**Autonomous survey vehicle, 300 m**

**Who needs it and why**
- We survey pipelines and cable routes from small chartered vessels, and we build and repair our own field equipment.
- Towed sonar ties up a ship all day. We need a torpedo-shaped, untethered survey vehicle that works alone and comes back.
- Six vehicles a year.

**What it must do**
- Work at 300 m in sea water.
- Run 20 hours on one charge at an average total load of 900 W, on the 48 V of our deck chargers.
- Survey at 1.5 m/s and make 2 m/s for short stretches against a tide.
- Answer its helm at 0.5 m/s, near the ship.
- Rise by itself if power fails, with at least 25 kg of lift.
- Be trimmed for anything from a fresh-water tank to the open sea, without cutting or rebuilding.

**What it must fit**
- A standard 20-foot container, 5.9 m long inside.
- 1,300 kg at most, in air.
- Our crane's spreader beam: vertical legs 900 to 1,200 mm apart, shackles with 28 mm pins. Allow 2 g on a moving deck.
- Two loose deck supports, delivered with it.
- Our multibeam sonar, looking straight down: a receiver 380 mm across by 90 mm and a projector 90 mm across by 240 mm, each 84 mm deep, 10 kg together.

**Handling on deck**
- Change a battery with the crane and hand tools, leaving the hull on its supports.
- Charge, read data and switch off without opening the hull.
- Surface aerials must survive a tag line dragged across them with 50 N.

**Cost**
- At most €220,000 per vehicle for parts and shop work, without sonars and navigation sensors.
- At most €40,000 for all tooling. Six a year will not repay more.

The designer's answer:

**What the brief asks in numbers**

- Pressure at 300 m: 1,025 × 9.81 × 300 = 3.02 MPa.
- Energy: 900 W × 20 h = 18 kWh.
- Drag at 2 m/s, on a 700 mm body with a coefficient of 0.25: 0.5 × 1,025 × 2² × 0.385 × 0.25 = 197 N.
- Lift at the mass limit: 1,300 × 9.81 × 2 = 25.5 kN. One lug must carry all of it if the other leg goes slack.

**1. Keep the sea out of cylinders, not out of the hull**

One dry 700 mm hull would put 1.16 MN on each end (3.02 MPa × 0.385 m²), and every battery change would open its main seal. I let the hull flood and put the dry equipment in four aluminium cylinders.

The battery modules are 280 mm square with rounded corners, 359 mm across. That sets the battery tube: 364 mm inside, 400 outside. At its seal bores the wall is 15 mm and carries 3.02 × 200 / 15 = 40 MPa. As a long tube it would buckle at 69,000 / 3.64 × (18/191)³ = 16 MPa, five times the load. Its 40 mm caps see 1.24 × 3.02 × (192/40)² = 86 MPa at the centre.

Two packs of four modules hold 8 × 3.1 = 24.8 kWh. The 18 kWh still fits when they have faded to 73 %.

**2. Heavy ends, aerials in the middle**

A battery lies in the fore bay and one in the aft bay. Two 250 mm electronics cylinders lie side by side between them, below the masts. The weight then balances near the lugs: the centre of gravity is 17 mm aft of their middle. The lugs stand 1,055 mm apart, in the gaps between three hatches, so a battery comes straight up without disturbing the lifting gear.

**3. A frame carries, a skin only fairs**

A load-bearing moulded shell would lose most of its top to hatches 618 mm wide. Instead, six 30 mm aluminium ribs stand between two channel rails of 100 × 40 × 8. Knees with reamed dowels square each joint, so that no rib depends on friction to stay square.

The skin can then be cheap. Glass-epoxy 6 mm thick and PVC 11 mm thick are equally stiff (18 GPa × 6³ against 3 GPa × 11³). PVC sheet forms over one-sided tools with little labour, and that decides for it. It grows 1.4 mm a metre more than the frame on a hot deck. Each shell is therefore fixed at its foremost screws and slides in 6 mm slots behind.

The aerials stand on this skin, each in a cage of four 7 mm steel rods under a ring; the twin stubs share one. Two rods in line with the hull would leave the sides open to a tag line. With 50 N at the ring, the mast's rods see 50 × 207 / (4 × 30.1 mm³) = 86 MPa at their tapped feet, and each foot pulls on its screw with 50 × 207 / 4 / 3.5 = 740 N. A bare screw head would press that into the PVC with 33 MPa. A steel plate behind the skin, 3 mm thick in the middle, spreads it to about 9 MPa.

**4. A flat floor for a flat sonar**

In a round hull the corners of a 380 mm array would sit 56 mm above the keel (350 − √(350² − 190²)), and the skin would shade its outer beams. A blister with a flat floor lets both arrays lie 12 mm inside its face. The fore deck support bears on that floor, so two aluminium bars between the battery saddles back it.

**5. Steer in the propeller's race**

Panels ahead of the propeller could be driven directly, but at 0.5 m/s they have little flow. With 100 N of thrust the race runs at about 1.5 m/s, nine times the dynamic pressure. So the panels stand behind the propeller, hinged on four fins whose windows also guard the blades.

There is no room for actuators there. They sit 955 mm ahead and pull on 5 mm stainless rods.

- Worst hinge torque at 2 m/s, with both panels of a pair wholly in the 2.8 m/s race at full helm: 2 × 0.059 m² × 4,018 Pa × 0.068 m = 32 N m.
- Available: 0.75 N m × 100 × 0.7 = 52 N m from motor and strain wave gear. The gear is rated for 40.
- Rod pull: 32 / (0.056 × cos 25°) = 630 N. A 748 mm rod buckles at about 100 N, so each pair of panels has two rods, set taut, and one always pulls.

Pins stop the tillers at 27°, just past the 25° working range.

**6. One shaft, one seal, no gearbox**

At 2 m/s the propeller needs about 197 × 2 / 0.55 = 720 W, or 17 N m at 400 rpm. A frameless 32 N m motor turns the shaft directly. A geared motor would be smaller, but it adds wear, and noise that the sonars would hear. The housing is full of oil at about 0.5 bar above the sea, so the face seal never sees the 30 bar outside. Two opposed 7206 bearings take thrust both ways.

**7. Float by foam, rise by losing steel**

597 litres of 250 kg/m³ foam lift 597 × 0.775 = 463 kg. A third of it is bonded under the hatches and leaves with them. The vehicle displaces 1,098 kg and is budgeted at 1,091 kg, a reserve of 7 kg.

A 300 × 215 × 75 steel weight (37 kg) hangs on a pin held by a magnet. Without power, a 450 N spring draws the pin against about 2 × 0.25 × 316 = 158 N of friction. That frees 32 kg. A flooded battery housing takes on less than 25 litres, so the vehicle still rises if its foam loses under 13 kg of lift at depth.

Fresh water costs 1,098 × 25 / 1,025 = 27 kg of lift. Steel plates on studs under the fore and aft hatches can be taken off to match.

**8. Cables that come apart on deck**

Each housing is wired through one cap, with wet-mate plugs, so it is tested on the bench. Cables lie in combs along the rails. Battery and drive cables are 2 × 16 mm² for 100 A. An open hole in the fore hatch reaches the charge and data sockets, main switch and stop switch.

**Making six a year**

- Shells, hatches and cone panels: PVC formed on one-sided tools, then routed.
- Frame ribs: routed from plate. Both kinds share one outline.
- Housings, caps and thruster case: turned aluminium, hard anodised.
- Saddles: HDPE plate with steel barrel nuts, since threads in HDPE would strip.
- Fins: milled phenolic laminate. Propeller blades: sintered PA12 in a turned hub.
- Pads and backing plates of the aerials' cages: stainless steel, milled to the curve of the skin.
- Foam: cut mostly from 100 mm slabs.
- Bought: motors, gears, bearings, seals, connectors, sensors, battery modules.

**Order of assembly**

1. Bolt up ribs, knees, saddles and rails in a fixture; ream and dowel. Add lifting gear and stringers.
2. Fit the tail beams with actuators, junction box and oil compensators, then nose, trim and sonar.
3. Fit the release beam, batteries and electronics, then the belly foam.
4. Bolt on the tail with thruster and fins; fit the shells.
5. Push the rods in from outside, fit the panels, and set the rods' length at the horns.
6. Hang the drop weight, close the hatches, trim in a tank.

For a battery change, one hatch, two straps and two plugs come off; in the fore bay the bracket with the switches and sockets does too.

**Check against the brief**

| Target | Verdict |
|---|---|
| 300 m | To be tested: port holes raise the cap stress locally |
| 20 h at 900 W, 48 V | Met: 18 of 24.8 kWh |
| 1.5 and 2 m/s | To be tested; the drag coefficient is assumed |
| Helm at 0.5 m/s | To be tested |
| 25 kg of lift without power | Met near the surface: 32 + 7 = 39 kg. Not shown at 300 m: the foam may lose 14 kg, or 2.3 % of its volume, to pressure and soaking. Its maker must give the figure; if it is higher, the drop weight must grow |
| Fresh water to open sea | To be tested in a tank: with foam at its limit of 260 kg/m³ only 1 kg of lift is left in fresh water, on a budgeted mass |
| Container | Met: 5,330 of 5,900 long, 720 wide, 992 high on its supports |
| 1,300 kg | Met: 1,160 kg declared, supports included |
| Spreader beam, 2 g | Spacing met; 28 mm pins fit the 38 mm slots; the lug sees 38 MPa on average beside its slot, and the peak at the slot's edge is still to be calculated; frame to be proof-loaded |
| Deck supports | Two pine chocks are drawn, but the aft one is flat under the round hull. The pressure of about 5 kN on a strip of PVC must be worked out, and the chock hollowed to fit if it is too high |
| Multibeam | Fit met: both arrays look down through open cuts, 1.5 mm clear at each side. How far the cuts' edges shade the outer beams isn't shown; if it matters, they need a bevel |
| Battery change | To be tested |
| Charging, data and switches with the hull closed | Met: all four lie under an open hole of 130 × 86 mm |
| Tag line, 50 N | To be tested: all four aerials stand in cages of four rods, the mast's see 86 MPa, and plates behind the skin keep the pull of the screws to about 9 MPa on the PVC, but this seat is unproven. Before release a line is dragged over the cages with 50 N, and the aerials are tried beside the steel |
| Cost and tooling | Not costed: parts, shop work and tooling must be priced against €220,000 and €40,000 before release |

Weak spots that stay open:

- The declared mass leaves 59 kg above the buoyancy budget. If a vehicle used it all, it would need about 76 litres more foam (59 / 0.775) to keep its reserve, so each is weighed before its last foam is cut. Room for those litres isn't in the model yet and must be found.
- Foam a tenth too dense costs 15 of the 27 kg of trim that can come off with the hull kept level. Such a vehicle would be 8 kg too heavy to float in a fresh-water tank (27 − 12 − 7). So the foam's order sets a limit of 260 kg/m³, which the maker must first agree to, as a tenth either way is usual; slabs are weighed on arrival and go back if they are above it: that costs at most 6 kg of trim (597 × 0.010) and leaves 1 kg of lift in fresh water (21 + 7 − 27).

design.py (build123d, millimetres) builds the pieces and their assembly, and ends with product, the parts list, where each made piece names the folder of its shop programs. Its other words: bodies: what moves as one, the first standing still; joins: how the copies of a body hold; joints: a tree, each at 0 in the pose drawn; loops: pins that close a linkage; couples: gears, screws, belts and cables; cables: drawn only; order: each copy with the way it comes from, and how far; show: about six seconds of the product at work; yearly: how many are made in a year; spec: the ratings, loads, sizes and flows of such a product; drives: what moves each axis; balances: it walks, flies, swims or balances; tolerances: datums, sizes and fits that matter, by piece. Part 1 of 5:

FILE: design.py
"""Torpedo-shaped survey AUV: a free-flooding fairing on a ribbed frame, with pressure housings, foam and a cross tail."""

import functools
import math
from typing import NamedTuple

from build123d import *


# Stations run from the nose tip, forward positive. Heights are from the hull's axis, angles round it from the top.
AXIS_Z = 430

# Fairing
HULL_R = 350
SKIN = 11  # as stiff as 6 of glass-epoxy
SKIN_GAP, COAT = 0.15, 0.08  # room for the coats between skin and frame, and under the eyes
# The skin grows 1.4 a metre more than the frame on a deck at 50 C. Each panel is fixed by its foremost screws in the frame and slides at the others.
SIDE_GAP, SEAM_GAP, NOSE_GAP, TAIL_GAP, SHELL_SLOT, HATCH_SLOT = 1, 2, 1.5, 3.5, 6, 3
FRAME_R = HULL_R - SKIN - SKIN_GAP
NOSE_L = 700
NOSE_CAP_L, NOSE_CAP_R = 18, 75
SHOULDER_X, SHOULDER_R = -4030, 850
CONE_X, CONE_END_X, CONE_ANGLE = -4520, -4900, 18
HATCHES = [(-790, -1765), (-2085, -2820), (-3140, -4030)]  # fore and aft edge of each opening
HATCH_Z, HATCH_HALF_W, HATCH_GAP = 170, 309, 2
HATCH_CORNER = (50, 29)  # along and across, seen from above
HATCH_SCREWS, HATCH_SCREW_END, HATCH_END_ANGLE = (6, 4, 5), 30, 25
UPPER_ANGLES, LOWER_ANGLES = (75,), (105, 135)  # the shells' screws lie flush under the paint
BLISTER_X, BLISTER_TAPER_X, BLISTER_POINT_X = -770, -1640, -2040
BLISTER_HALF_W, BLISTER_Z, BLISTER_FLARE = 240, -356, 10
BLISTER_PLAN_R, BLISTER_EDGE_R, BLISTER_BLEND_R = (230, 250, 130), 30, 25
DRAIN_D, DRAIN_X = 20, -3190
# Flood ports in the keel let each bay empty as the crane lifts: station, offset, length, width
NOSE_FLOODS = [(-380, 150), (-660, 180)]  # round: station, diameter. The log looks through the second
FORE_FLOODS = [(-880, 0, 60, 240), (-965, 0, 60, 240), (-1340, 120, 160, 60), (-1340, -120, 160, 60), (-1600, 0, 60, 240)]
AFT_FLOODS = [(-2235, 0, 60, 160), (-3965, 65, 60, 80), (-3965, -65, 60, 80)]  # the keel runs on between the last two, where the aft chock bears
# The obstacle sonar's window lies flush in the chin, in the fairing's colour: its station, its length, width and corner, its thickness, and its lip's width and thickness
PANE_X, PANE, PANE_T, PANE_LIP = -75, (140, 220, 40), 6, (12, 3)
MIDS = [(fore + aft) / 2 for fore, aft in HATCHES]
HAND_HOLE = (-4150, 100, 160)  # in the keel, under the rudder's tiller: station, length, width
SERVICE_HOLE = (-1682, 128, 86, 130)  # in the fore hatch, on the far side: station, offset, length, width

# Frame
RIB_T, RIB_INSET, RIB_SCREW_OFFSET = 30, 7, 9
RIB_X = [x for fore, aft in HATCHES for x in (fore - RIB_INSET, aft + RIB_INSET)]
RIB_WINDOW_R, RIB_ARM, RIB_FILLET, LIMBER_R = 292, 80, 25, 7
SEAM_X = HATCHES[1][0] - 4  # the shells meet here and along the sides
FRAME_FORE, FRAME_AFT = RIB_X[0] + RIB_T / 2, RIB_X[-1] - RIB_T / 2
RAIL_Y, RAIL_H, RAIL_W, RAIL_T, RAIL_BOLT_Z = 294, 100, 40, 8, 22
STRINGER_ANGLE, STRINGER_W, STRINGER_T, STRINGER_CROWN = 57.5, 50, 12, (12, 1)
NOTCH_R = 6
KNEE_T, KNEE_L, KNEE_Z, KNEE_HEEL, KNEE_TOE = 20, 148, (-35, 135), 30, 20  # a knee squares each rib to each rail
KNEE_WAYS, KNEE_BOLT_Z, KNEE_DOWEL_X = (-1, -1, 1, -1, 1, 1), (0, 120), (42, 132)  # forward or aft from each rib
KNEE_DOWEL, STRINGER_DOWEL, STRINGER_DOWEL_Y, STRINGER_DOWEL_SUNK = (12, 28), (8, 24), 15, 1.5  # their holes are reamed together in the frame's fixture
BEARER_Y, BEARER_W, BEARER_H, BEARER_BOLT = 204, 20, 50, 12  # they back the blister's floor where it is set down
TIE_D, TIE_X = 40, -30
NOSE_RIB_X, NOSE_RIB_LAND, NOSE_RIB_WINDOW, NOSE_RIB_ARM = -245, 8, (45, 222), 30
NOSE_SCREW_X, NOSE_BAND, NOSE_UPPER_ANGLES, NOSE_LOWER_ANGLES = NOSE_RIB_X + 8, 30, (25, 75), (105, 155)
BAR_W, BAR_T, BAR_R, BAR_BOLT = 80, 20, 100, 28  # tail beams and sensor arms; BAR_R to their inner faces
PAD_HOLE, PAD_BOLTS = 56, (60, 52)  # the one mounting pad of actuators, compensators and nose sensors
SENSOR_X, SENSOR_ARM_L, OBSTACLE_X, OBSTACLE_Z = NOSE_FLOODS[1][0], 180, -205, -150
SHIM_L, SHIM_T, SHIM_Y, SHIM_STUDS, SHIM_STUD_L = 126, 5, 187, 80, 90  # fine plates of 0.4 kg; each pair of studs takes a stack of 50
TRIM_T, TRIM_R, TRIM_INNER_Y = 6, 330, 45  # weights of 2.8 kg hang on the same studs
TRIMS, SHIMS = ((4, 4), (3, 3)), ((5, 5), (0, 0))  # fore and aft; right and left of each end rib
FILL_Y, FILL_Z, FILL_L = 20, 250, (20, 45)  # the oil's fill valves, under the aft hatch: how far they stand before and behind their seats
ANODE_X, ANODE_SEAT, TAIL_ANODE_R = (-1350, -2450), 8, 130
SMALL_ANODE_T, SMALL_ANODE_SEAT, PANEL_ANODE, HUB_ANODE = 10, 4, (32, 40, 110), (48, 82)  # on a panel: diameter, from the hinge line, from the axis; on the hub: bore, outside
BARREL_D, BARREL_DEPTH = 16, 17  # barrel nuts carry the threads in plastic and laminate
SERVICE_Z, SERVICE_Y, SERVICE_LEG, SERVICE_T, SERVICE_BOLT = 225, (-40, 190), 100, 10, (22, 170)
SERVICE_PORTS = {"charge": (95, 40), "data": (95, 82), "main switch": (160, 40), "stop switch": (160, 82)}  # across, and from the rib

# Lifting gear
LUG_X = (HATCHES[1][0] + 92, HATCHES[2][0] + 92)
LUG_W, LUG_T, LUG_TOP, LUG_SLOT, LUG_SLOT_Z, LUG_EDGE_R = 80, 16, 486, (76, 38), 424, 3
LUG_FOOT_W, LUG_BOLTS = 120, (70, 50)
LIFT_Z, LIFT_H, LIFT_T, LIFT_BOLT = 282, 100, 20, 30
LIFT_L = RIB_X[1] - RIB_X[2] - RIB_T
LIFT_LUG = LUG_X[0] - (RIB_X[1] + RIB_X[2]) / 2
RING_BAR, RING_R, RING_X = 10, 39, 14
EYE_X = (-2180, -2685, -3245, -3915)

# Masts and aerials
MAST_X, MAST_D, MAST_TOP = -2522, 34, 549
BEACON_X, BEACON_D, BEACON_TOP = -2610, 20, 476
MAST_CAGE = (88, 70, 558)  # top ring, circle of the four rods, height
BEACON_CAGE = (52, 40, 488)  # the whip's cage is the same, and the stubs' has the same rods
STUB_CAGE = (104, 36)  # between its rods, along and across
CAGE_ROD_D, CAGE_RING_T, MAST_PAD_T, BACKING_T = 7, 2, 2, 3
MAST_PAD = (-2455, 354, 60)  # station of its middle, length, width
MAST_BASE = HULL_R + MAST_PAD_T
MAST_STUD, DECK_STUD = 30, 25  # M12 and M8
STUB_X, STUB_SPAN, STUB_H = -2376, 78, (60, 76)
WHIP_SLOPE, WHIP_BASE, WHIP_L = 19, (15, 50), 125
MODEM_D, DVL_D = 100, 170

# Pressure housings
CAP_T, SPIGOT_L, LEAD_IN, CAP_CORD, CAP_GROOVES = 13, 27, 2, 5.33, (-11, -22)
CORD_GROOVE = {5.33: (6.2, 4.4), 3: (4, 2.35)}  # width, depth
BATTERY_D, BATTERY_WALL, BATTERY_L, BATTERY_X, BATTERY_Z = 400, 18, 660, (MIDS[0], MIDS[2]), -50
BATTERY_SEAL_D, BATTERY_BOLT_R, BATTERY_ANODE_Y, HOIST_Y = 370, 192.5, 100, 165
BATTERY_PORTS = {"power": (-70, 115), "signal": (-60, 152), "vent": (60, 130)}
POST_D, POST_BORE, POST_PLAY, POST_THREAD, POST_SCREWS, POST_WASHER = 50, 25, 1, 25, (110, 70), 2.5
RACK_ROD, RACK_ROD_D, RACK_ROD_L, RACK_ROD_IN, RACK_GAP, RACK_DISC_D, RACK_DISC_T = 100, 16, 623, 20, 70, 358, 6
RACK_GUIDE_D, RACK_GUIDE_T, RACK_GUIDE_ARM, RACK_GUIDE_HUB, RACK_GUIDE_SUNK, BLIND_NOSE = 362.6, 20, 40, 100, 9, (60, 18, 3)  # the nose's diameter, length and lead-in
MODULE_W, MODULE_L, MODULE_CORNER_R, MODULES = 280, 125, 45, 4
CAN_D, CAN_WALL, CAN_L, CAN_X, CAN_Y, CAN_Z = 250, 15, 500, MIDS[1] - 52, 140, -40  # set aft, for room at their plugs
CAN_SEAL_D, CAN_BOLT_R, CAN_VENT_Y, CAN_ANODE_Y, CAN_DOWEL, CAN_PEG, PEG_PROUD = 226, 119, 60, -50, (4, 16), (10, 24), 5
TOOTHED = {5: (5.3, 10, 0.6), 6: (6.4, 11, 0.7)}  # DIN 6798 A; they bite through the anodising and bond each cap to its tube
POWER_PORTS = [(-82, 8), (-66, 50), (-32, 78), (12, 84)]
CONTROL_PORTS = [(x, 5) for x in range(-42, 87, 32)] + [(x, 37) for x in range(-22, 75, 32)] + [(50, 68)]
PAYLOAD_PORTS = [(x, 5) for x in range(-64, 65, 32)] + [(x, 37) for x in range(-48, 49, 32)]
TRAY_L, TRAY_W, TRAY_T, TRAY_Y, TRAY_FOOT, TRAY_BOLT = 426, 180, 6, -45, (80, 50), (28, -80)
GUIDE_D, GUIDE_T, CAP_NOSE = 216, 10, (30, 20, 4)  # the nose's diameter, length and lead-in
TRAY_ROWS, TRAY_BOARD, TRAY_PAIR = (67, 205, 265, 355), 140, 45
FAN_S, FAN_T, FAN_P, FAN_HOLE, FAN_FL = 60, 25, 50, 4.3, 4  # side, depth, screw pitch, hole and flange
FAN_BORE, FAN_HUB, FAN_BLADES, FAN_ARMS, FAN_ARM, FAN_WIRE = 57, 31, 7, 3, 3, 1.2
WIDE_SPAN, NARROW_SPAN, EAR_T = 160, 70, 3  # screw distances of the bought electronic units
BOARD_L, BOARD_W, BOARD_T, BOARD_CORNER_R, BOARD_HOLES, STANDOFF = 100, 70, 1.6, 3, (88, 58), 8
SAFETY_PLUGS = {"supply": (-34, 25), "stop switch": (-35, 7), "leak": (-35, -9), "heartbeat": (35, 5), "drives": (35, -8), "release": (35, -20)}
JUNCTION_PLUGS = {"supply": (-30, 23), "elevator": (30, -23), "rudder": (-30, -23), "bus in": (-13, -24), "bus out": (15, -24)}
PORT_D, PORT_FLATS, PLUG_L, ELBOW_Z, ELBOW_L = 15.875, 22, 60, 50, 28  # 5/8-18 UNF bulkhead connectors, for signals
POWER_D, POWER_FLATS, POWER_L, POWER_ELBOW_Z, POWER_ELBOW_L = 25.4, 32, 70, 56, 40  # 1-14 UNS, for 100 A
PORT_PITCH, PORT_THREAD_L = {PORT_D: 1.411, POWER_D: 1.814}, 12
POWER_CABLE, POWER_CORE, PHASE_CORE, BEND = 17, 7, 6, 3.2  # 2 x 16 or 3 x 10 mm2, their single cores, and a bend's radius in diameters
SADDLE_T, SADDLE_X, SADDLE_R, SADDLE_SHELF, SADDLE_EAR, SADDLE_FOOT_W = 40, 220, 335, -70, (248, 115), 438
CAN_SADDLE_MID, CAN_SADDLE_X = MIDS[1] - 30, 190
STRAP_T, STRAP_W, STRAP_BEND, STRAP_BOLT_Y, STRAP_END, STRAP_GAP, LINER_T, LINER_W = 3, 30, 4, 224, 245, 1.5, 2, 35
CLAMP_HALF_W, CLAMP_Z, CLAMP_ROD_L, CLAMP_NUT_DEPTH = 200, (30, 108), 250, 72
LANE_Y, LANE_Z, COMB_W = (262, 238), (102, 82, 62), (13, 13, 19)  # cable ways along each rail
CHANNEL_Y, CHANNEL_Z = 15, 300  # and under the mast hatch

# Sonar, release and foam
SONAR_Z, SONAR_H, BRACKET_T, BRACKET_W, BRACKET_LEG, BRACKET_BOLT = -260, 84, 6, 220, 65, (60, -305)  # the arrays' faces lie 12 inside the blister
RECEIVER, PROJECTOR = (125, 90, 380), (-50, 240, 90)  # station from the bay's middle, length, width
WEIGHT_L, WEIGHT_W, WEIGHT_T, WEIGHT_TOP, WEIGHT_GUIDE = 300, 215, 75, -255, (130, 22)
LINK_D, RELEASE_PIN_D, RELEASE_STROKE = 16, 10, 28
RELEASE_ENDS_X, RELEASE_W, RELEASE_H, RELEASE_PLAY, RELEASE_EAR, COCK_X = (120, -25), 50, 56, 1, 6, 55
BUSH_D, BUSH_L, BUSH_GRIP = 12, 10, 0.06  # polymer bushes in the link and the fins
FOAM_T, FOAM_R, FOAM_DENSITY = 100, HULL_R - SKIN - 0.1, 250  # closed-cell subsea PVC for 300 m, in slabs as it is sold; kg/m3
FOAM_Z, FOAM_HALF_W, FOAM_CHANNEL, FOAM_SKIRT, FOAM_LIMBER_R = 118, 259, 64, (244, 56), 12  # the skirt's half width and lower edge
HATCH_SLABS = ((-825, 8, ()), (-2185, 6, range(6)), (-3185, 8, (0, 7)))  # the first one's station, their number, and those that are split to reach nuts
BELLY_T, CRADLE_T, KEEL_Z, NOSE_FOAM_X, FOAM_SIDE_Y, WINDOW_FOAM_Y = 90, 80, -172, -560, 271, 195
RAIL_FOAM_L, RAIL_FOAM_TOP = 280, 147
WEDGE_R, WEDGE_BORE_R, WEDGE_CLEAR, COLLAR_X, COLLAR_GAP, FORE_COLLAR = (310, 276), 135, 70, -4488, 50, (258, 50)

# Thruster, with its lengths aft from the tail bulkhead
TAIL_X, BULKHEAD_T, REGISTER_D, THRUSTER_BOLT_R = -4540, 40, 126, 73
MOTOR_D, MOTOR_GAP_D, MOTOR_BORE, MOTOR_Z, MOTOR_L = 150, 116, 98, 85, 90
CASE_D, CASE_Z, CASE_BORE, CASE_BOLT_R = 174, (25, 220), 146, 81
FRONT_BEARING, FRONT_BEARING_Z = (25, 52, 15), 33
THRUST_BEARING, THRUST_BEARING_Z, BEARING_NUT_L = (30, 62, 16), 310, 7
NECK_END, NECK_FLANGE, NECK_R, CARRIER_END, CARRIER_BOLT_R = TAIL_X - CONE_END_X, (192, 25), 70, 428, 40
NECK_LEAD_IN = 2.5  # for the seal carrier's O-ring
SEAL_D, SEAL_OD, SEAL_Z, SEAL_HEAD_L, SEAL_SEAT_L = 28, 43, 412, 34.5, 8  # EN 12756, fitted length L1K 42.5
SHAFT_D, SHAFT_END, KEY, KEY_Z, HUB_RING_T = 25, 517, (8, 7, 40), (130, 462), 2
THRUSTER_PORT_R = 43
BLEED_HEAD, BLEED_L, BLEED_SPOT, CASE_BLEED_ANGLE, CASE_BLEED_Z = (12, 4), 12, 0.5, 15, (65, 187)  # beside the top fin, on each side of the stator

# Propeller
HUB_D, HUB_Z, PROP_Z, BLADES, PROP_PITCH, PROP_ANGLE = 92, (432, 492), 464, 3, 500, -77
BLADE_ROWS = [(46.3, 50, 35), (56, 57, 23), (70, 63, 15), (100, 62, 10), (130, 50, 7), (158, 33, 4.6), (173, 19, 3.2), (180, 8, 2.2)]  # radius, chord, thickness
BLADE_CAMBER = [0, 1, 3, 3.7, 3, 2, 1.1, 0.4]  # of each row, bulging forward
SHANK_D, SHANK_R, SHANK_BOLT_R = 34, 22, 34

# Fins and control panels; their lengths are from the hinge line
HINGE_X, SPAN_R, FIN_T, FIN_EDGE_R = -5085, 360, 25, 8
FIN_ROOT_X, FIN_TIP_X, WINDOW_R, WINDOW_X = -4640, -4769, 255, (-4970, -4876)
FIN_TANG_R, FIN_BOLT_R = 88, (135, 168)
KNUCKLE, HINGE_GAP, HORN_RELIEF, HINGE_PIN = (312, 338), 14, 5, (10, 40)
PANEL_T, PANEL_CHORD, PANEL_EDGE_T = 24, 187, 4
PANEL_ROOT = [(-PANEL_CHORD, 118), (-105, 54), (-12, 28)]  # eased so that both pairs can lie hard over together
STOCK_D, STOCK_R, STOCK_PIN_D, STOCK_PIN_R, YOKE_D, YOKE_T, YOKE_WAIST = 16, 75, 6, 56, 40, 18, 20
ROOT_W, ROOT_PLAY, ROOT_END_PLAY, ROOT_WASHER_T = 48, 0.15, 0.25, 3  # the root bearing, where the two stocks cross
HORN_R, HORN_ARM, HORN_D, HORN_TIP_D, HORN_PIN_D, ARM_T, ROD_D = 265, 56, 16, 12, 4, 5, 5
CLEVIS_L, CLEVIS_SLOT, CLEVIS_THREAD, ROD_PORT, HELM = 20, 10, 8, (20, 50), 25
COUPLING_X, COUPLING_L, ROD_GUIDE_T, ROD_GUIDE_W, ROD_NOTCH = -4325, 20, 20, 134, (13, 6)  # each rod parts just inside its port; the notch's width, and its depth either side of the rod

# Fin actuators and tail bay, with their heights from the actuator's foot
ACTUATOR_X, SECOND_PAD_X, ACTUATOR_R = -4130, -4260, BAR_R + BAR_T
ACTUATOR_D, ACTUATOR_FLANGE, ACTUATOR_SPIGOT, ACTUATOR_BOLT_R, ACTUATOR_FLOOR = 96, (124, 66, 78), 100, 56, 12
GEAR_Z, GEAR_BODY, GEAR_OUT, GEAR_IN, GEAR_RATIO = 90, 74, 19, -31.5, 100  # strain wave unit, size 20
SERVO_D, SERVO_GAP_D, SERVO_BORE, SERVO_Z, SERVO_L = 70, 51, 40, 35, 10
DRIVE_D, DRIVE_SPAN, OUTPUT_PILOT = 48, 36, (62, 0.8)  # the drive passes through the stator; the pilot is the gear's output flange
OUTPUT_D, OUTPUT_FLATS, OUTPUT_SEAL, LID_Z, STEM_L = 35, 24, (52, 7), (122, 139), 90
TILLER_Z, TILLER_HUB, STOP_D, STOP_R, STOP_ANGLE = HORN_R - ACTUATOR_R, 52, 10, 38, 46
BOX_X, BOX, BOX_WALL, BOX_LID_T, BOX_LID_RIM, BOX_PORT_Z = -4195, (262, 152, 72), 20, 20, 4, 46
BOX_PORTS, BOX_BOARD_X, BOX_FUSE_X, BOX_DRIVE_X, BOX_BLEED_X = (88, 30, -30, -88), 42, -22, -72, 100
OIL_WAY_D, OIL_WAY_R, OIL_NOTCH, FLOOR_BLEED, LID_BLEED_ANGLE, LID_BLEED_Z = 6, 38, 1.5, (-12, 17), 90, 105
CIRCLIP_T, CIRCLIP_GROOVE, CIRCLIP_B, CIRCLIP_GAP = 2, (55, 2.15), 4.7, 7.6  # DIN 472 52 x 2

# Floor chocks: station, length along the hull, length across, top
CHOCKS = [(-1184, 358, 530, BLISTER_Z), (-4020, 170, 520, -HULL_R)]
CHOCK_EDGE_R = 6

# ISO metric coarse threads, clearance holes and cap screw heads
PITCH = {3: 0.5, 4: 0.7, 5: 0.8, 6: 1, 8: 1.25, 10: 1.5, 12: 1.75, 16: 2, 20: 2.5, **PORT_PITCH}
CLEAR = {3: 3.4, 4: 4.5, 5: 5.5, 6: 6.6, 8: 9, 10: 11, 12: 13.5, 16: 17.5}
HEAD = {3: 5.5, 4: 7, 5: 8.5, 6: 10, 8: 13, 10: 16, 12: 18, 16: 24}
SINK_D = 13.44  # ISO 10642 M6

ON, UNDER = (Align.CENTER, Align.CENTER, Align.MIN), (Align.CENTER, Align.CENTER, Align.MAX)
FLIP = Rot(180, 0, 0)
SIDES = (1, -1)
QUARTERS = (0, 90, 180, 270)


# Places, sections and holes

def sin(angle):
    return math.sin(math.radians(angle))


def cos(angle):
    return math.cos(math.radians(angle))


def tan(angle):
    return math.tan(math.radians(angle))


def at(point, z=(0, 0, 1), x=None):
    return Location(Plane(point, x_dir=x or ((0, 1, 0) if abs(z[0]) > 0.9 else (1, 0, 0)), z_dir=z))


def up(z):
    return Pos(0, 0, z)


def lifted(places, z):
    return [place * up(z) for place in places]


def within(frames, places):
    return [frame * place for frame in frames for place in places]


def bolt_circle(r, count, z, start=0, down=False):
    return [Rot(0, 0, start + 360 * k / count) * Pos(r, 0, z) * (FLIP if down else Pos()) for k in range(count)]


def corners(length, width, z, x=0, down=False):
    return [Pos(x + i * length / 2, j * width / 2, z) * (FLIP if down else Pos()) for i in SIDES for j in SIDES]


def round_hull(x, angle, r=HULL_R):
    return Rot(angle, 0, 0) * Pos(x, 0, r)


def on_shoulder(slope, angle):
    return round_hull(SHOULDER_X, angle, HULL_R - SHOULDER_R) * Rot(0, -slope, 0) * up(SHOULDER_R)


def shoulder_r(x, depth=0):
    return HULL_R - SHOULDER_R + math.sqrt((SHOULDER_R - depth) ** 2 - (x - SHOULDER_X) ** 2)


def cone_r(x, depth=0):
    return shoulder_r(CONE_X) + (x - CONE_X) * tan(CONE_ANGLE) - depth / cos(CONE_ANGLE)


def nose_r(x):
    return HULL_R * math.sqrt(1 - (1 + x / NOSE_L) ** 2)


def nose_slope(x):
    return math.degrees(math.atan(HULL_R**2 * (1 + x / NOSE_L) / (NOSE_L * nose_r(x))))


def on_nose(x, angle):
    return round_hull(x, angle, nose_r(x)) * Rot(0, nose_slope(x), 0)


def on_cone(x, angle):
    return round_hull(x, angle, cone_r(x)) * Rot(0, -CONE_ANGLE, 0)


def broken(points, size=0.5):
    """A turned outline (radius, length), anticlockwise, with its sharp outer corners chamfered."""
    out = []
    for a, b, c in zip(points[-1:] + points, points, points[1:] + points[:1]):
        come, go = (Vector(b) - Vector(a)).normalized(), (Vector(c) - Vector(b)).normalized()
        if b[0] > 0 and come.cross(go).Z > 0.9:
            out += [tuple(Vector(b) - come * size)[:2], tuple(Vector(b) + go * size)[:2]]
        else:
            out.append(b)
    return out


def half_section(points):
    with BuildSketch(Plane.XZ) as section:
        Polygon(*points, align=None)
    return section.sketch


def groove(d, z, cord):
    """The section of an O-ring groove from z upward, in a spigot of diameter d."""
    width, depth = CORD_GROOVE[cord]
    return [(d / 2 - depth, z), (d / 2 + 1, z), (d / 2 + 1, z + width), (d / 2 - depth, z + width)]


def round_corners(sketch, points, radius):
    fillet([min(sketch.vertices(), key=lambda v: (Vector(v.X, v.Y) - Vector(p)).length) for p in points], radius)


class Holes(NamedTuple):
    """Like holes. Each place is a mouth, with z out of the piece; kind is drill, point (its cone drawn), tap, ream, sink, slot, port or flat."""

    places: list
    d: float
    depth: float
    kind: str = "drill"
    drilled: float = 0  # depth of the tap drill, where it isn't three pitches more
    length: float = 0  # by which a slot, which is countersunk, or a port is drawn out along x

    @property
    def core(self):
        return round((self.d - PITCH[self.d]) * 10 + 0.01) / 10

    @property
    def core_depth(self):
        return self.drilled or self.depth + 3 * PITCH[self.d]


def slot_cutter(holes):
    with BuildPart() as cutter:
        with BuildSketch():
            SlotCenterToCenter(holes.length, holes.d)
        extrude(amount=-holes.depth - 3)
        if holes.kind == "slot":
            for z, width in ((0, SINK_D + 2), ((holes.d - SINK_D) / 2 - 1, holes.d)):
                with BuildSketch(Plane.XY.offset(z)):
                    SlotCenterToCenter(holes.length, width)
            loft(ruled=True)
    return cutter.part


def cut_holes(*sets):
    for holes in sets:
        cutter = slot_cutter(holes) if holes.length else None
        with Locations(lifted(holes.places, 1)):
            if cutter:
                add(cutter, mode=Mode.SUBTRACT)
                continue
            Cylinder(holes.d / 2, holes.depth + 1, align=UNDER, mode=Mode.SUBTRACT)
            if holes.kind == "tap":
                Cylinder(holes.core / 2, holes.core_depth + 1, align=UNDER, mode=Mode.SUBTRACT)
            if holes.kind == "point":
                with Locations(up(-holes.depth - 1)):
                    Cone(0, holes.d / 2, holes.d / 2 / tan(59), align=UNDER, mode=Mode.SUBTRACT)
            if holes.kind == "sink":
                Cone(holes.d / 2 - 0.5, SINK_D / 2 + 1, (SINK_D - holes.d) / 2 + 1.5, align=UNDER, mode=Mode.SUBTRACT)


def sunk(places, depth=SKIN + 2):
    return Holes(places, CLEAR[6], depth, "sink")


def slotted(places, length):
    return Holes(places, CLEAR[6], SKIN, "slot", length=length)


def barrel_holes(nuts, thickness):
    """Across a plate, for the barrel nuts at these places."""
    return Holes([Pos(place.position.X, place.position.Y, thickness / 2) for place in nuts], BARREL_D, thickness)


def under_skin(places, frame=Pos(), depth=15):
    """The tapped holes that take the skin's screws, in a piece that stands at frame."""
    return Holes(within([frame.inverse()], lifted(places, -SKIN - SKIN_GAP)), 6, depth, "tap")



def hatch_side_x(k):
    fore, aft = HATCHES[k]
    step = (fore - aft - 2 * HATCH_SCREW_END) / (HATCH_SCREWS[k] - 1)
    return [fore - HATCH_SCREW_END - i * step for i in range(HATCH_SCREWS[k])]


def rib_screws(ribs, angles):
    return [round_hull(RIB_X[k] - (-1) ** k * RIB_SCREW_OFFSET, side * a) for k in ribs for a in angles for side in SIDES]


def hatch_screws(k):
    """The fixed ones, and those that slide."""
    sides = [round_hull(x, side * STRINGER_ANGLE) for x in hatch_side_x(k) for side in SIDES]
    return rib_screws([2 * k], [HATCH_END_ANGLE]) + sides[:2], sides[2:] + rib_screws([2 * k + 1], [HATCH_END_ANGLE])


def nose_screws(angles):
    return [on_nose(NOSE_SCREW_X, side * a) for a in angles for side in SIDES]


def rod_port(angle):
    """In line with each pushrod, in the middle of its swing. The clevis passes through."""
    arm = HORN_ARM * (1 + cos(HELM)) / 2
    slope = math.degrees(math.acos((math.hypot(HORN_R, arm) + SHOULDER_R - HULL_R) / (SHOULDER_R - SKIN / 2)))
    return [on_shoulder(slope, angle + side * math.degrees(math.atan(arm / HORN_R))) for side in SIDES]


def ports(places):
    return Holes(places, ROD_PORT[0], SKIN + 1, "port", length=ROD_PORT[1])


ROD_PORTS = rod_port(90) + rod_port(180)
WHIP_AT = on_shoulder(WHIP_SLOPE, 0)
MAST_RODS, BEACON_RODS = (bolt_circle(cage[1] / 2, 4, 0, 45) for cage in (MAST_CAGE, BEACON_CAGE))
PANE_AT, PANE_DEPTH = on_nose(PANE_X, 180), 65


def fore_screws(angles, nose_angles):
    return [sunk(rib_screws([0], angles) + nose_screws(nose_angles)), slotted(rib_screws([1], angles), SHELL_SLOT)]


def aft_screws(angles):
    return [sunk(rib_screws([2], angles)), slotted(rib_screws([3, 4, 5], angles), SHELL_SLOT)]


UPPER_FORE_HOLES = fore_screws(UPPER_ANGLES, NOSE_UPPER_ANGLES)
UPPER_AFT_HOLES = [*aft_screws(UPPER_ANGLES), ports(ROD_PORTS[1:2]), Holes([WHIP_AT], CLEAR[8], SKIN + 2), Holes(within([WHIP_AT], BEACON_RODS), CLEAR[4], SKIN + 2)]
LOWER_FORE_HOLES = fore_screws(LOWER_ANGLES, NOSE_LOWER_ANGLES)
LOWER_AFT_HOLES = [*aft_screws(LOWER_ANGLES), ports(ROD_PORTS[:1] + ROD_PORTS[2:]), Holes([round_hull(DRAIN_X, 180)], DRAIN_D, SKIN + 2)]
CAGES = {"Mast": (MAST_X, MAST_RODS), "Beacon": (BEACON_X, BEACON_RODS), "Stub": (STUB_X + STUB_SPAN / 2, corners(*STUB_CAGE, 0))}
DECK_RODS = [Pos(x, 0, 0) * rod for x, rods in CAGES.values() for rod in rods]
DECK_HOLES = {1: [(EYE_X[:2], 8), ((MAST_X, BEACON_X), 12), ((STUB_X, STUB_X + STUB_SPAN), 8)], 2: [(EYE_X[2:], 8)], 0: []}
HATCH_HOLES = [
    [sunk(hatch_screws(k)[0]), slotted(hatch_screws(k)[1], HATCH_SLOT), *(Holes([round_hull(x, 0) for x in xs], CLEAR[d], SKIN + 2) for xs, d in DECK_HOLES[k])] for k in range(3)
]
HATCH_HOLES[1].append(Holes(lifted(DECK_RODS, HULL_R), CLEAR[4], SKIN + 2))
CONE_FORE_SCREWS = [on_cone(CONE_X - 14, a) for a in (25, 65)]
CONE_AFT_SCREWS = [on_cone(CONE_END_X + 11, 45)]
CONE_PANEL_HOLES = [sunk(CONE_FORE_SCREWS + CONE_AFT_SCREWS)]
SHELL_ENDS = {True: (-NOSE_CAP_L - NOSE_GAP, SEAM_X + SEAM_GAP), False: (SEAM_X, CONE_X + TAIL_GAP)}  # fore and aft shells
TURNS = [Rot(a, 0, 0) for a in QUARTERS]


@functools.cache
def hull_body(depth=0, end=CONE_X - 10):
    """The hull, or what lies a depth under its surface."""
    def tangent(a):
        return Vector(-NOSE_L * sin(a), HULL_R * cos(a)).normalized()

    def on_ellipse(a):
        return Vector(NOSE_L * (cos(a) - 1), HULL_R * sin(a)) + tangent(a).rotate(Axis.Z, 90) * depth

    row = math.degrees(math.acos(1 + NOSE_SCREW_X / NOSE_L))
    band = [on_ellipse(row) - tangent(row) * side * NOSE_BAND / 2 for side in SIDES]  # it runs straight over the nose rib
    with BuildPart() as hull:
        with BuildSketch():
            with BuildLine():
                Spline(*(on_ellipse(a) for a in range(0, 41, 10)), band[0], tangents=(tangent(0), tangent(row)), tangent_scalars=(1, 1))
                Line(*band)
                Spline(band[1], *(on_ellipse(a) for a in range(60, 91, 10)), tangents=(tangent(row), tangent(90)), tangent_scalars=(1, 1))
                Line(on_ellipse(90), (SHOULDER_X, HULL_R - depth))
                TangentArc((SHOULDER_X, HULL_R - depth), (end, shoulder_r(end, depth)), tangent=(-1, 0))
                Polyline((end, shoulder_r(end, depth)), (end, 0), on_ellipse(0))
            make_face()
        revolve(axis=Axis.X)
    return hull.part


def blister_plan(z, depth):
    points = [(BLISTER_X, -BLISTER_HALF_W), (BLISTER_X, BLISTER_HALF_W), (BLISTER_TAPER_X, BLISTER_HALF_W), (BLISTER_POINT_X, 0), (BLISTER_TAPER_X, -BLISTER_HALF_W)]
    with BuildSketch(Plane.XY.offset(z)) as plan:
        Polygon(*points, align=None)
        for spots, radius in zip((points[:2], points[2::2], points[3:4]), BLISTER_PLAN_R):
            round_corners(plan, spots, radius)
        offset(amount=(z - BLISTER_Z) * tan(BLISTER_FLARE) - depth / cos(BLISTER_FLARE))
    return plan.sketch


@functools.cache
def blistered_hull(depth=0, end=CONE_X - 10):
    with BuildPart() as hull:
        loft([blister_plan(z, depth).face() for z in (BLISTER_Z + depth, -180)], ruled=True)
        fillet(hull.faces().sort_by(Axis.Z)[0].edges(), BLISTER_EDGE_R - depth)
        add(hull_body(depth, end))
        valley = [e for e in hull.edges() if all((e @ t).Z < -180 and abs(math.hypot((e @ t).Y, (e @ t).Z) - HULL_R + depth) < 0.05 for t in (0, 0.3, 0.5, 1))]
        fillet(valley, BLISTER_BLEND_R + depth)
    return hull.part


def hatch_plan(k, gap=0):
    (fore, aft), (along, across) = HATCHES[k], HATCH_CORNER
    with BuildSketch(Plane.XY.offset(HATCH_Z + gap)) as plan:
        with Locations((MIDS[k], 0)):
            with BuildSketch(mode=Mode.PRIVATE) as quarter:
                with BuildLine():
                    arc = EllipticalCenterArc(((fore - aft) / 2 - along, HATCH_HALF_W - across), along - gap, across - gap, start_angle=0, arc_size=90)
                    Polyline(arc @ 1, (0, (arc @ 1).Y), (0, 0), ((arc @ 0).X, 0), arc @ 0)
                make_face()
                mirror(about=Plane.YZ)
                mirror(about=Plane.XZ)
            add(quarter.sketch)
    return plan.sketch


def keep_between(fore, aft, z0, z1):
    with Locations(((fore + aft) / 2, 0, (z0 + z1) / 2)):
        Box(fore - aft, 4 * HULL_R, abs(z1 - z0), mode=Mode.INTERSECT)


def trims(fore, lower):
    """What is routed out of a shell besides its hatches, seen along z."""
    with BuildSketch() as plan:
        if not lower:
            with Locations((LUG_X[not fore], 0)):
                RectangleRounded(LUG_W + 5, LUG_T + 5, 3.5)
            if fore:
                with Locations((SENSOR_X, 0)):
                    Circle(MODEM_D / 2 + 1.5)
        elif fore:
            for (x, length, width), join in ((RECEIVER, 0), (PROJECTOR, 30)):  # one opening in the form of a T
                with Locations((MIDS[0] + x + join / 2, 0)):
                    RectangleRounded(length + join + 3, width + 3, 10)
            for x, d in NOSE_FLOODS:
                with Locations((x, 0)):
                    Circle(d / 2)
        else:
            for x, length, width in ((CAN_SADDLE_MID, WEIGHT_L + 10, WEIGHT_W + 10), HAND_HOLE):
                with Locations((x, 0)):
                    RectangleRounded(length, width, 25)
        for x, y, length, width in () if not lower else FORE_FLOODS if fore else AFT_FLOODS:
            with Locations((x, y)):
                RectangleRounded(length, width, 25)
    return plan.sketch


def pane_plan(grown=0):
    with BuildSketch() as plan:
        RectangleRounded(PANE[0] + 2 * grown, PANE[1] + 2 * grown, PANE[2] + grown)
    return plan.sketch


def pane_prism(grown=0):
    with BuildPart() as prism:
        extrude(pane_plan(grown), PANE_DEPTH, both=True)
    return prism.part


def under_pane(depth):
    return PANE_AT.inverse() * hull_body(depth)


def make_sonar_window():
    """Chloroprene carries sound as water does, and the sea is on both sides of it. Its lip is bonded inside the skin."""
    with BuildPart() as window:
        add(pane_prism(PANE_LIP[0]) & under_pane(SKIN))
        add(pane_prism(-0.1) & under_pane(0))
        add(under_pane(SKIN + PANE_LIP[1]), mode=Mode.SUBTRACT)
        add(pane_prism(-PANE_T) & under_pane(PANE_T), mode=Mode.SUBTRACT)
    return window.part


def service_opening():
    with BuildSketch() as opening:
        with Locations(SERVICE_HOLE[:2]):
            RectangleRounded(*SERVICE_HOLE[2:], 20)
    return opening.sketch


def shell(fore, lower, holes):
    way, body = -1 if lower else 1, blistered_hull if fore and lower else hull_body
    with BuildPart() as skin:
        add(body())
        add(body(SKIN, CONE_X - 20), mode=Mode.SUBTRACT)
        keep_between(*SHELL_ENDS[fore], way * SIDE_GAP / 2, 2 * way * HULL_R)
        extrude(trims(fore, lower), 2 * HULL_R, dir=(0, 0, way), mode=Mode.SUBTRACT)
        for k in () if lower else (0, 1) if fore else (1, 2):
            extrude(hatch_plan(k), HULL_R, dir=(0, 0, 1), mode=Mode.SUBTRACT)
        if fore and lower:
            add(PANE_AT * pane_prism(), mode=Mode.SUBTRACT)
        cut_holes(*holes)
    return skin.part


def make_upper_fore_shell():
    return shell(True, False, UPPER_FORE_HOLES)


def make_lower_fore_shell():
    return shell(True, True, LOWER_FORE_HOLES)


def make_upper_aft_shell():
    return shell(False, False, UPPER_AFT_HOLES)


def make_lower_aft_shell():
    return shell(False, True, LOWER_AFT_HOLES)


def hatch(k):
    with BuildPart() as cover:
        extrude(hatch_plan(k, HATCH_GAP), HULL_R, dir=(0, 0, 1))
        add(hull_body(), mode=Mode.INTERSECT)
        add(hull_body(SKIN, CONE_X - 20), mode=Mode.SUBTRACT)
        if k == 0:
            extrude(service_opening(), HULL_R, dir=(0, 0, 1), mode=Mode.SUBTRACT)
        cut_holes(*HATCH_HOLES[k])
    return cover.part


def make_fore_hatch():
    return hatch(0)


def make_mast_hatch():
    return hatch(1)


def make_aft_hatch():
    return hatch(2)


def make_cone_panel():
    """A quarter of the tail cone, between two fins."""
    with BuildPart() as panel:
        with BuildSketch():
            Polygon((CONE_X, cone_r(CONE_X)), (CONE_END_X, cone_r(CONE_END_X)), (CONE_END_X, cone_r(CONE_END_X, SKIN)), (CONE_X, cone_r(CONE_X, SKIN)), align=None)
        revolve(axis=Axis.X)
        with Locations((CONE_X - 0.3, -FIN_T / 2 - 0.3, FIN_T / 2 + 0.3)):
            Box(CONE_X - CONE_END_X - 0.6, HULL_R, HULL_R, align=(Align.MAX, Align.MAX, Align.MIN), mode=Mode.INTERSECT)
        cut_holes(*CONE_PANEL_HOLES)
    return panel.part


# Frame

def across(x, way):
    """A plate that stands across the hull: its y is up, its z points forward (1) or aft (-1)."""
    return at((x, 0, 0), (way, 0, 0), (0, way, 0))


RIBS = [across(x, -((-1) ** k)) for k, x in enumerate(RIB_X)]
RAIL_SEATS = [at((side * RAIL_Y, z, 0), (side, 0, 0)) for side in SIDES for z in (RAIL_BOLT_Z, -RAIL_BOLT_Z)]
STRINGER_SEATS = [Rot(0, 0, side * STRINGER_ANGLE) * at((0, FRAME_R - STRINGER_T, 0), (0, 1, 0)) for side in SIDES]
STRINGER_DOWELS = [Pos(side * STRINGER_DOWEL_Y, 0, 0) for side in SIDES]
RIB_RIM_HOLES = [
    Holes(RAIL_SEATS, 10, 27, "tap"),
    Holes(STRINGER_SEATS, 6, 16, "tap"),
    Holes(within(STRINGER_SEATS, STRINGER_DOWELS), STRINGER_DOWEL[0], STRINGER_DOWEL[1] - STRINGER_T + STRINGER_DOWEL_SUNK + 1, "ream"),
    under_skin(rib_screws([0], (HATCH_END_ANGLE, *UPPER_ANGLES, *LOWER_ANGLES)), RIBS[0]),
]
KNEE_Y = RAIL_Y - KNEE_T / 2
RIB_KNEE_HOLES = Holes([Pos(side * KNEE_Y, z, RIB_T / 2) for side in SIDES for z in KNEE_BOLT_Z], CLEAR[10], RIB_T)
LIFT_BOLTS = [Pos(i * (LUG_T + LIFT_T) / 2, LIFT_Z + j * LIFT_BOLT, RIB_T / 2) for i in SIDES for j in SIDES]
FILL_SEATS = [Pos(side * FILL_Y, FILL_Z, RIB_T / 2) for side in SIDES]
BAR_BOLTS = [Rot(0, 0, a) * Pos(side * BAR_BOLT, BAR_R + BAR_T / 2, 0) for a in QUARTERS for side in SIDES]
POST_SEAT = Pos(0, BATTERY_Z, RIB_T / 2)
SHIM_SEATS = [Pos(side * SHIM_Y, 0, RIB_T / 2) for side in SIDES]
SHIM_SLOTS = [Pos(side * SHIM_STUDS / 2, 0, 0) for side in SIDES]
SERVICE_BOLTS = [Pos(side * SERVICE_BOLT[0], SERVICE_BOLT[1], RIB_T / 2) for side in SIDES]
LIFTING_RIB_HOLES = [Holes(LIFT_BOLTS, CLEAR[12], RIB_T), Holes([POST_SEAT], 12, RIB_T, "tap"), Holes(SERVICE_BOLTS, 8, RIB_T, "tap")]
END_RIB_HOLES = [
    Holes(lifted(BAR_BOLTS, RIB_T / 2), CLEAR[10], RIB_T),
    Holes([up(RIB_T / 2)], CLEAR[16], RIB_T),
    Holes([*FILL_SEATS, POST_SEAT], 12, RIB_T, "tap"),
    Holes(within(SHIM_SEATS, SHIM_SLOTS), 8, RIB_T, "tap"),
]


def rib_outline():
    with BuildSketch() as rib:
        Circle(FRAME_R)
        with Locations([Rot(0, 0, a) * Pos(RAIL_Y + RAIL_W, 0) for a in (0, 180)]):
            RectangleRounded(2 * RAIL_W, RAIL_H + 2 * NOTCH_R + 2, NOTCH_R + 0.5, mode=Mode.SUBTRACT)
        with Locations([Rot(0, 0, side * STRINGER_ANGLE) * Pos(0, FRAME_R) for side in SIDES]):
            RectangleRounded(STRINGER_W + 2 * NOTCH_R + 2, 2 * STRINGER_T, NOTCH_R + 0.5, mode=Mode.SUBTRACT)
        with Locations([(0, side * FRAME_R) for side in SIDES]):  # air passes above and water below
            Circle(LIMBER_R, mode=Mode.SUBTRACT)
        with BuildSketch(mode=Mode.SUBTRACT) as windows:  # the arms between them are the crossbeams
            Circle(RIB_WINDOW_R)
            for a in (0, 90):
                Rectangle(2 * HULL_R, RIB_ARM, rotation=a, mode=Mode.SUBTRACT)
            fillet(windows.vertices(), RIB_FILLET)
    return rib.sketch


def plate(outline, thickness, *holes, both=False):
    with BuildPart() as piece:
        extrude(outline, thickness / 2 if both else thickness, dir=(0, 0, 1), both=both)
        cut_holes(*holes)
    return piece.part


def make_lifting_rib():
    return plate(rib_outline(), RIB_T, *LIFTING_RIB_HOLES, RIB_KNEE_HOLES, *RIB_RIM_HOLES, both=True)


def make_end_rib():
    return plate(rib_outline(), RIB_T, *END_RIB_HOLES, RIB_KNEE_HOLES, *RIB_RIM_HOLES, both=True)


KNEE_SCREWS = [Pos(sum(KNEE_DOWEL_X) / 2, side * RAIL_BOLT_Z, KNEE_T / 2) for side in SIDES]
KNEE_DOWELS = [Pos(x, 0, KNEE_T / 2) for x in KNEE_DOWEL_X]
KNEE_SEATS = [at((0, z, 0), (-1, 0, 0)) for z in KNEE_BOLT_Z]
KNEE_HOLES = [Holes(KNEE_DOWELS, KNEE_DOWEL[0], KNEE_T, "ream"), Holes(KNEE_SCREWS, 10, KNEE_T, "tap"), Holes(KNEE_SEATS, 10, 24, "tap")]
KNEE_ROOTS = [(x + way * RIB_T / 2, way) for x, way in zip(RIB_X, KNEE_WAYS)]


def knee_outline():
    low, high = KNEE_Z
    points = [(0, low), (KNEE_L, low), (KNEE_L, KNEE_TOE), (KNEE_HEEL, high), (0, high)]
    with BuildSketch() as knee:
        Polygon(*points, align=None)
        round_corners(knee, points[1:4], 8)
    return knee.sketch


def make_knee():
    """Two screws hold its edge against the rib, and two dowels take the moment on into the rail's web."""
    return plate(knee_outline(), KNEE_T, *KNEE_HOLES, both=True)


def on_rail(places):
    """Where the knees' holes lie in a rail's web."""
    return [Pos(root + way * place.position.X, place.position.Y, RAIL_T) for root, way in KNEE_ROOTS for place in places]


SADDLES_X = [[mid + side * half for side in SIDES] for mid, half in ((MIDS[0], SADDLE_X), (CAN_SADDLE_MID, CAN_SADDLE_X), (MIDS[2], SADDLE_X))]
RAIL_BOLT_X = RIB_X + sum(SADDLES_X, [])
RAIL_HOLES = [
    Holes([Pos(x, side * RAIL_BOLT_Z, RAIL_T) for x in RAIL_BOLT_X for side in SIDES], CLEAR[10], RAIL_T),
    Holes([Pos(x, 0, 0) * FLIP for x in ANODE_X], 8, RAIL_T, "tap"),
    Holes(on_rail(KNEE_SCREWS), CLEAR[10], RAIL_T),
    Holes(on_rail(KNEE_DOWELS), KNEE_DOWEL[0], RAIL_T, "ream"),
]


def make_rail():
    with BuildPart() as rail:
        with BuildSketch(Plane.YZ.offset(FRAME_AFT)):
            Rectangle(RAIL_H, RAIL_W, align=(Align.CENTER, Align.MIN))
            with Locations((0, RAIL_T)):
                Rectangle(RAIL_H - 2 * RAIL_T, RAIL_W, align=(Align.CENTER, Align.MIN), mode=Mode.SUBTRACT)
        extrude(amount=FRAME_FORE - FRAME_AFT)
        cut_holes(*RAIL_HOLES)
    return rail.part


STRINGER_SECTION = [(-STRINGER_W / 2, -STRINGER_T), (STRINGER_W / 2, -STRINGER_T), (STRINGER_W / 2, -STRINGER_CROWN[1]), (STRINGER_CROWN[0] / 2, 0), (-STRINGER_CROWN[0] / 2, 0), (-STRINGER_W / 2, -STRINGER_CROWN[1])]
STRINGER_HOLES = [
    sunk([Pos(x, 0, 0) for x in RIB_X], STRINGER_T),
    Holes([Pos(x, side * STRINGER_DOWEL_Y, 0) for x in RIB_X for side in SIDES], STRINGER_DOWEL[0], STRINGER_T, "ream"),
    Holes([Pos(x, 0, 0) for k in range(3) for x in hatch_side_x(k)], 6, STRINGER_T, "tap"),
]

def make_stringer():
    """Carries the shell's edge and the hatches' along each shoulder."""
    with BuildPart() as stringer:
        with BuildSketch(Plane.YZ.offset(FRAME_AFT)):
            Polygon(*STRINGER_SECTION, align=None)
        extrude(amount=FRAME_FORE - FRAME_AFT, dir=(1, 0, 0))
        cut_holes(*STRINGER_HOLES)
    return stringer.part


def end_taps(xs, span, z, d, depth):
    """Tapped holes in a bar's ends; xs are its fore end and, if given, its aft end."""
    return Holes([at((x, side * span, z), (way, 0, 0)) for x, way in zip(xs, SIDES) for side in SIDES], d, depth, "tap")


def bar_outline(fore, aft, pads=()):
    with BuildSketch() as bar:
        with Locations(((fore + aft) / 2, 0)):
            Rectangle(fore - aft, BAR_W)
        for x in pads:
            with Locations((x, 0)):
                Circle(PAD_HOLE / 2, mode=Mode.SUBTRACT)
    return bar.sketch


BEAM_ENDS, BEAM_PADS = (FRAME_AFT, TAIL_X + BULKHEAD_T), (ACTUATOR_X, SECOND_PAD_X)
BEAM_HOLES = [Holes([p for x in BEAM_PADS for p in corners(*PAD_BOLTS, BAR_T, x)], CLEAR[8], BAR_T), end_taps(BEAM_ENDS, BAR_BOLT, BAR_T / 2, 10, 24)]
ARM_ENDS = (FRAME_FORE + SENSOR_ARM_L, FRAME_FORE)
ARM_HOLES = [Holes(corners(*PAD_BOLTS, BAR_T, SENSOR_X), CLEAR[8], BAR_T), Holes(end_taps(ARM_ENDS, BAR_BOLT, BAR_T / 2, 10, 24).places[2:], 10, 24, "tap")]
PAD_THREADS = Holes(corners(*PAD_BOLTS, 0, down=True), 8, 12, "tap")
RELEASE_ENDS = (CAN_SADDLE_X - SADDLE_T / 2, SADDLE_T / 2 - CAN_SADDLE_X)
RELEASE_BOLTS = corners(60, 64, 0, COCK_X)
GUIDES = [Pos(side * WEIGHT_GUIDE[0], side * WEIGHT_GUIDE[1], 0) for side in SIDES]
RELEASE_BEAM_HOLES = [Holes(lifted(RELEASE_BOLTS, BAR_T), 6, BAR_T, "tap"), Holes(lifted(GUIDES, BAR_T), 10, BAR_T), end_taps(RELEASE_ENDS, BAR_BOLT, BAR_T / 2, 10, 24)]


def make_tail_beam():
    return plate(bar_outline(*BEAM_ENDS, BEAM_PADS), BAR_T, *BEAM_HOLES)


def make_sensor_arm():
    return plate(bar_outline(*ARM_ENDS, [SENSOR_X]), BAR_T, *ARM_HOLES)


def make_release_beam():
    return plate(bar_outline(*RELEASE_ENDS), BAR_T, *RELEASE_BEAM_HOLES)


BEARER_L, BLISTER_FLOOR = 2 * SADDLE_X - SADDLE_T, BLISTER_Z + SKIN + SKIN_GAP
BEARER_HOLES = [end_taps((BEARER_L / 2, -BEARER_L / 2), BEARER_BOLT, 0, 10, 22)]


def make_keel_bearer():
    with BuildPart() as bearer:
        Box(BEARER_L, BEARER_H, BEARER_W)
        cut_holes(*BEARER_HOLES)
    return bearer.part


LUG_BOLT_PLACES = corners(*LUG_BOLTS, 0)
LIFTING_BEAM_HOLES = [Holes(corners(*LUG_BOLTS, LIFT_T, LIFT_LUG), CLEAR[16], LIFT_T), end_taps((LIFT_L / 2, -LIFT_L / 2), LIFT_BOLT, LIFT_T / 2, 12, 23)]


def make_lifting_beam():
    with BuildPart() as beam:
        Box(LIFT_L, LIFT_H, LIFT_T, align=ON)
        cut_holes(*LIFTING_BEAM_HOLES)
    return beam.part


def lug_outline():
    neck = [(side * LUG_W / 2, LIFT_H / 2) for side in SIDES]
    with BuildSketch() as lug:
        RectangleRounded(LUG_FOOT_W, LIFT_H, 8)
        Rectangle(LUG_W, LUG_TOP - LIFT_Z - LUG_W / 2, align=(Align.CENTER, Align.MIN))
        with Locations((0, LUG_TOP - LIFT_Z - LUG_W / 2)):
            Circle(LUG_W / 2)
        round_corners(lug, neck, 8)
        with Locations((0, LUG_SLOT_Z - LIFT_Z)):
            SlotOverall(*LUG_SLOT, rotation=90, mode=Mode.SUBTRACT)
        with Locations(LUG_BOLT_PLACES):
            Circle(CLEAR[16] / 2, mode=Mode.SUBTRACT)
    return lug.sketch


def make_lifting_lug():
    with BuildPart() as lug:
        extrude(lug_outline(), LUG_T / 2, both=True)
        slots = [max(face.inner_wires(), key=lambda w: w.length) for face in lug.faces().filter_by(Plane.XY)]
        fillet([edge for slot in slots for edge in slot.edges()], LUG_EDGE_R)
    return lug.part


TIE_L = TIE_X - FRAME_FORE
TIE_HOLES = [Holes([up(TIE_L)], 20, 36, "tap"), Holes([FLIP], 16, 34, "tap")]


def make_nose_tie():
    """Leads the pull of the tow ring into the first rib."""
    with BuildPart() as tie:
        Cylinder(TIE_D / 2, TIE_L, align=ON)
        cut_holes(*TIE_HOLES)
    return tie.part


SEAT = SKIN + SKIN_GAP
NOSE_RIB = across(NOSE_RIB_X, 1)
NOSE_SLOPE = nose_slope(NOSE_SCREW_X)
NOSE_RIB_RIM = [(nose_r(NOSE_SCREW_X) - (NOSE_RIB_X + z - NOSE_SCREW_X) * tan(NOSE_SLOPE) - SEAT / cos(NOSE_SLOPE), z) for z in (NOSE_RIB_LAND - RIB_T / 2, RIB_T / 2)]
NOSE_RIB_HOLES = [under_skin(nose_screws(NOSE_UPPER_ANGLES + NOSE_LOWER_ANGLES), NOSE_RIB)]


def nose_rib_openings():
    with BuildSketch() as openings:
        Circle(NOSE_RIB_WINDOW[1])
        Circle(NOSE_RIB_WINDOW[0], mode=Mode.SUBTRACT)
        for a in (45, 135):
            Rectangle(2 * HULL_R, NOSE_RIB_ARM, rotation=a, mode=Mode.SUBTRACT)
        fillet(openings.vertices(), 12)
        Circle(TIE_D / 2 + 0.1)
    return openings.sketch


def make_nose_rib():
    """Joins the two fore shells and props the tie against a pull from the side. It slides along the tie."""
    with BuildPart() as rib:
        revolve(half_section([(0, -RIB_T / 2), (NOSE_RIB_RIM[0][0], -RIB_T / 2), *NOSE_RIB_RIM, (0, RIB_T / 2)]), Axis.Z)
        extrude(nose_rib_openings(), RIB_T, both=True, mode=Mode.SUBTRACT)
        cut_holes(*NOSE_RIB_HOLES)
    return rib.part


CAP_DOME_R = HULL_R**2 / NOSE_L
NOSE_DOME = [(r, math.sqrt(CAP_DOME_R**2 - r * r) - CAP_DOME_R) for r in (NOSE_CAP_R, NOSE_CAP_R / 2, 0)]
NOSE_SHANK = [(0, TIE_X - 30), (8.5, TIE_X - 30), (10, TIE_X - 28.5), (10, TIE_X), (46.5, TIE_X), (47, TIE_X + 0.5), (47, 0.3 - NOSE_CAP_L), (NOSE_CAP_R, 0.3 - NOSE_CAP_L)]
NOSE_RELIEF = [(8.2, TIE_X - 5), (11, TIE_X - 5), (11, TIE_X), (8.2, TIE_X)]
NOSE_CAP_HOLES = [Holes(bolt_circle(RING_R, 2, TIE_X, down=True), RING_BAR + 0.2, -TIE_X)]


def make_nose_cap():
    # Flush with the fairing and painted with it; its M20 shank screws into the nose tie
    with BuildPart() as cap:
        with BuildSketch(Plane.XZ):
            with BuildLine():
                Polyline(NOSE_DOME[-1], *NOSE_SHANK, NOSE_DOME[0])
                ThreePointArc(*NOSE_DOME)
            make_face()
        revolve(axis=Axis.Z)
        revolve(half_section(NOSE_RELIEF), Axis.Z, mode=Mode.SUBTRACT)
        cut_holes(*NOSE_CAP_HOLES)
    return cap.part


def make_tow_ring():
    with BuildPart() as ring:
        with BuildLine(Plane.XZ) as path:
            Line((RING_R, TIE_X + 2), (RING_R, RING_X))
            CenterArc((0, RING_X), RING_R, 0, 180)
            Line((-RING_R, RING_X), (-RING_R, TIE_X + 2))
        with BuildSketch(Plane((RING_R, 0, TIE_X + 2))):
            Circle(RING_BAR / 2)
        sweep(path=path.line)
    return ring.part


def trim_outline():
    """It hangs by its tab, clear of the battery's stop and the beams' screws. The origin is between its studs."""
    outer, tab = SHIM_L / 2, RIB_ARM / 2
    with BuildSketch() as trim:
        with Locations((-SHIM_Y, 0)):
            Circle(TRIM_R)
        Polygon((outer, tab), (-outer, tab), (-outer, -tab), (TRIM_INNER_Y - SHIM_Y, -tab), (TRIM_INNER_Y - SHIM_Y, -HULL_R), (outer, -HULL_R), align=None, mode=Mode.INTERSECT)
        fillet(trim.vertices(), 6)
        with Locations(SHIM_SLOTS):
            Circle(CLEAR[8] / 2, mode=Mode.SUBTRACT)
    return trim.sketch


def make_trim_weight():
    return plate(trim_outline(), TRIM_T)


def shim_outline():
    with BuildSketch() as shim:
        RectangleRounded(SHIM_L, RIB_ARM, 6)
        with Locations(within(SHIM_SLOTS, [Pos(0, -RIB_ARM / 2)])):
            SlotCenterToCenter(RIB_ARM, CLEAR[8], rotation=90, mode=Mode.SUBTRACT)
    return shim.sketch


def make_trim_plate():
    """It drops over its studs through the hatch."""
    return plate(shim_outline(), SHIM_T)


SERVICE = at((RIB_X[1] + RIB_T / 2, 0, SERVICE_Z), (0, 0, -1), (0, 1, 0))
SERVICE_SEATS = {use: Pos(*xy) * FLIP for use, xy in SERVICE_PORTS.items()}
SERVICE_SCREWS = [at((side * SERVICE_BOLT[0], SERVICE_T, SERVICE_Z - SERVICE_BOLT[1]), (0, 1, 0)) for side in SIDES]
SERVICE_HOLES = [
    Holes(SERVICE_SCREWS, CLEAR[8], SERVICE_T),
    Holes([SERVICE_SEATS["charge"]], POWER_D, SERVICE_T, "tap"),
    Holes([seat for use, seat in SERVICE_SEATS.items() if use != "charge"], PORT_D, SERVICE_T, "tap"),
]


def make_service_bracket():
    """Holds the switches and the shore sockets where a hand reaches them with the hatches on."""
    with BuildPart() as bracket:
        with BuildSketch(Plane.YZ.offset(SERVICE_Y[0])):
            Rectangle(SERVICE_LEG, SERVICE_T, align=Align.MIN)
            Rectangle(SERVICE_T, SERVICE_LEG, align=Align.MIN)
        extrude(amount=SERVICE_Y[1] - SERVICE_Y[0])
        cut_holes(*SERVICE_HOLES)
    return bracket.part


def weight_outline():
    with BuildSketch() as weight:
        RectangleRounded(WEIGHT_L, WEIGHT_W, 20)
    return weight.sketch


WEIGHT_HOLES = [Holes([up(WEIGHT_T)], LINK_D, 30, "tap"), Holes(lifted(GUIDES, WEIGHT_T), 14, WEIGHT_T), Holes([Pos(COCK_X, 0, WEIGHT_T)], 20, WEIGHT_T)]  # the last for the cocking key
LINK_PIN_Z = RELEASE_PLAY + RELEASE_H / 2
RELEASE_BEAM_Z = WEIGHT_TOP + RELEASE_PLAY + RELEASE_H
LINK = broken([(0, -26), (LINK_D / 2, -26), (LINK_D / 2, LINK_PIN_Z + 16), (0, LINK_PIN_Z + 16)], 1.3)
LINK_HOLES = [Holes([at((LINK_D / 2, 0, LINK_PIN_Z), (1, 0, 0))], BUSH_D, LINK_D, "ream")]
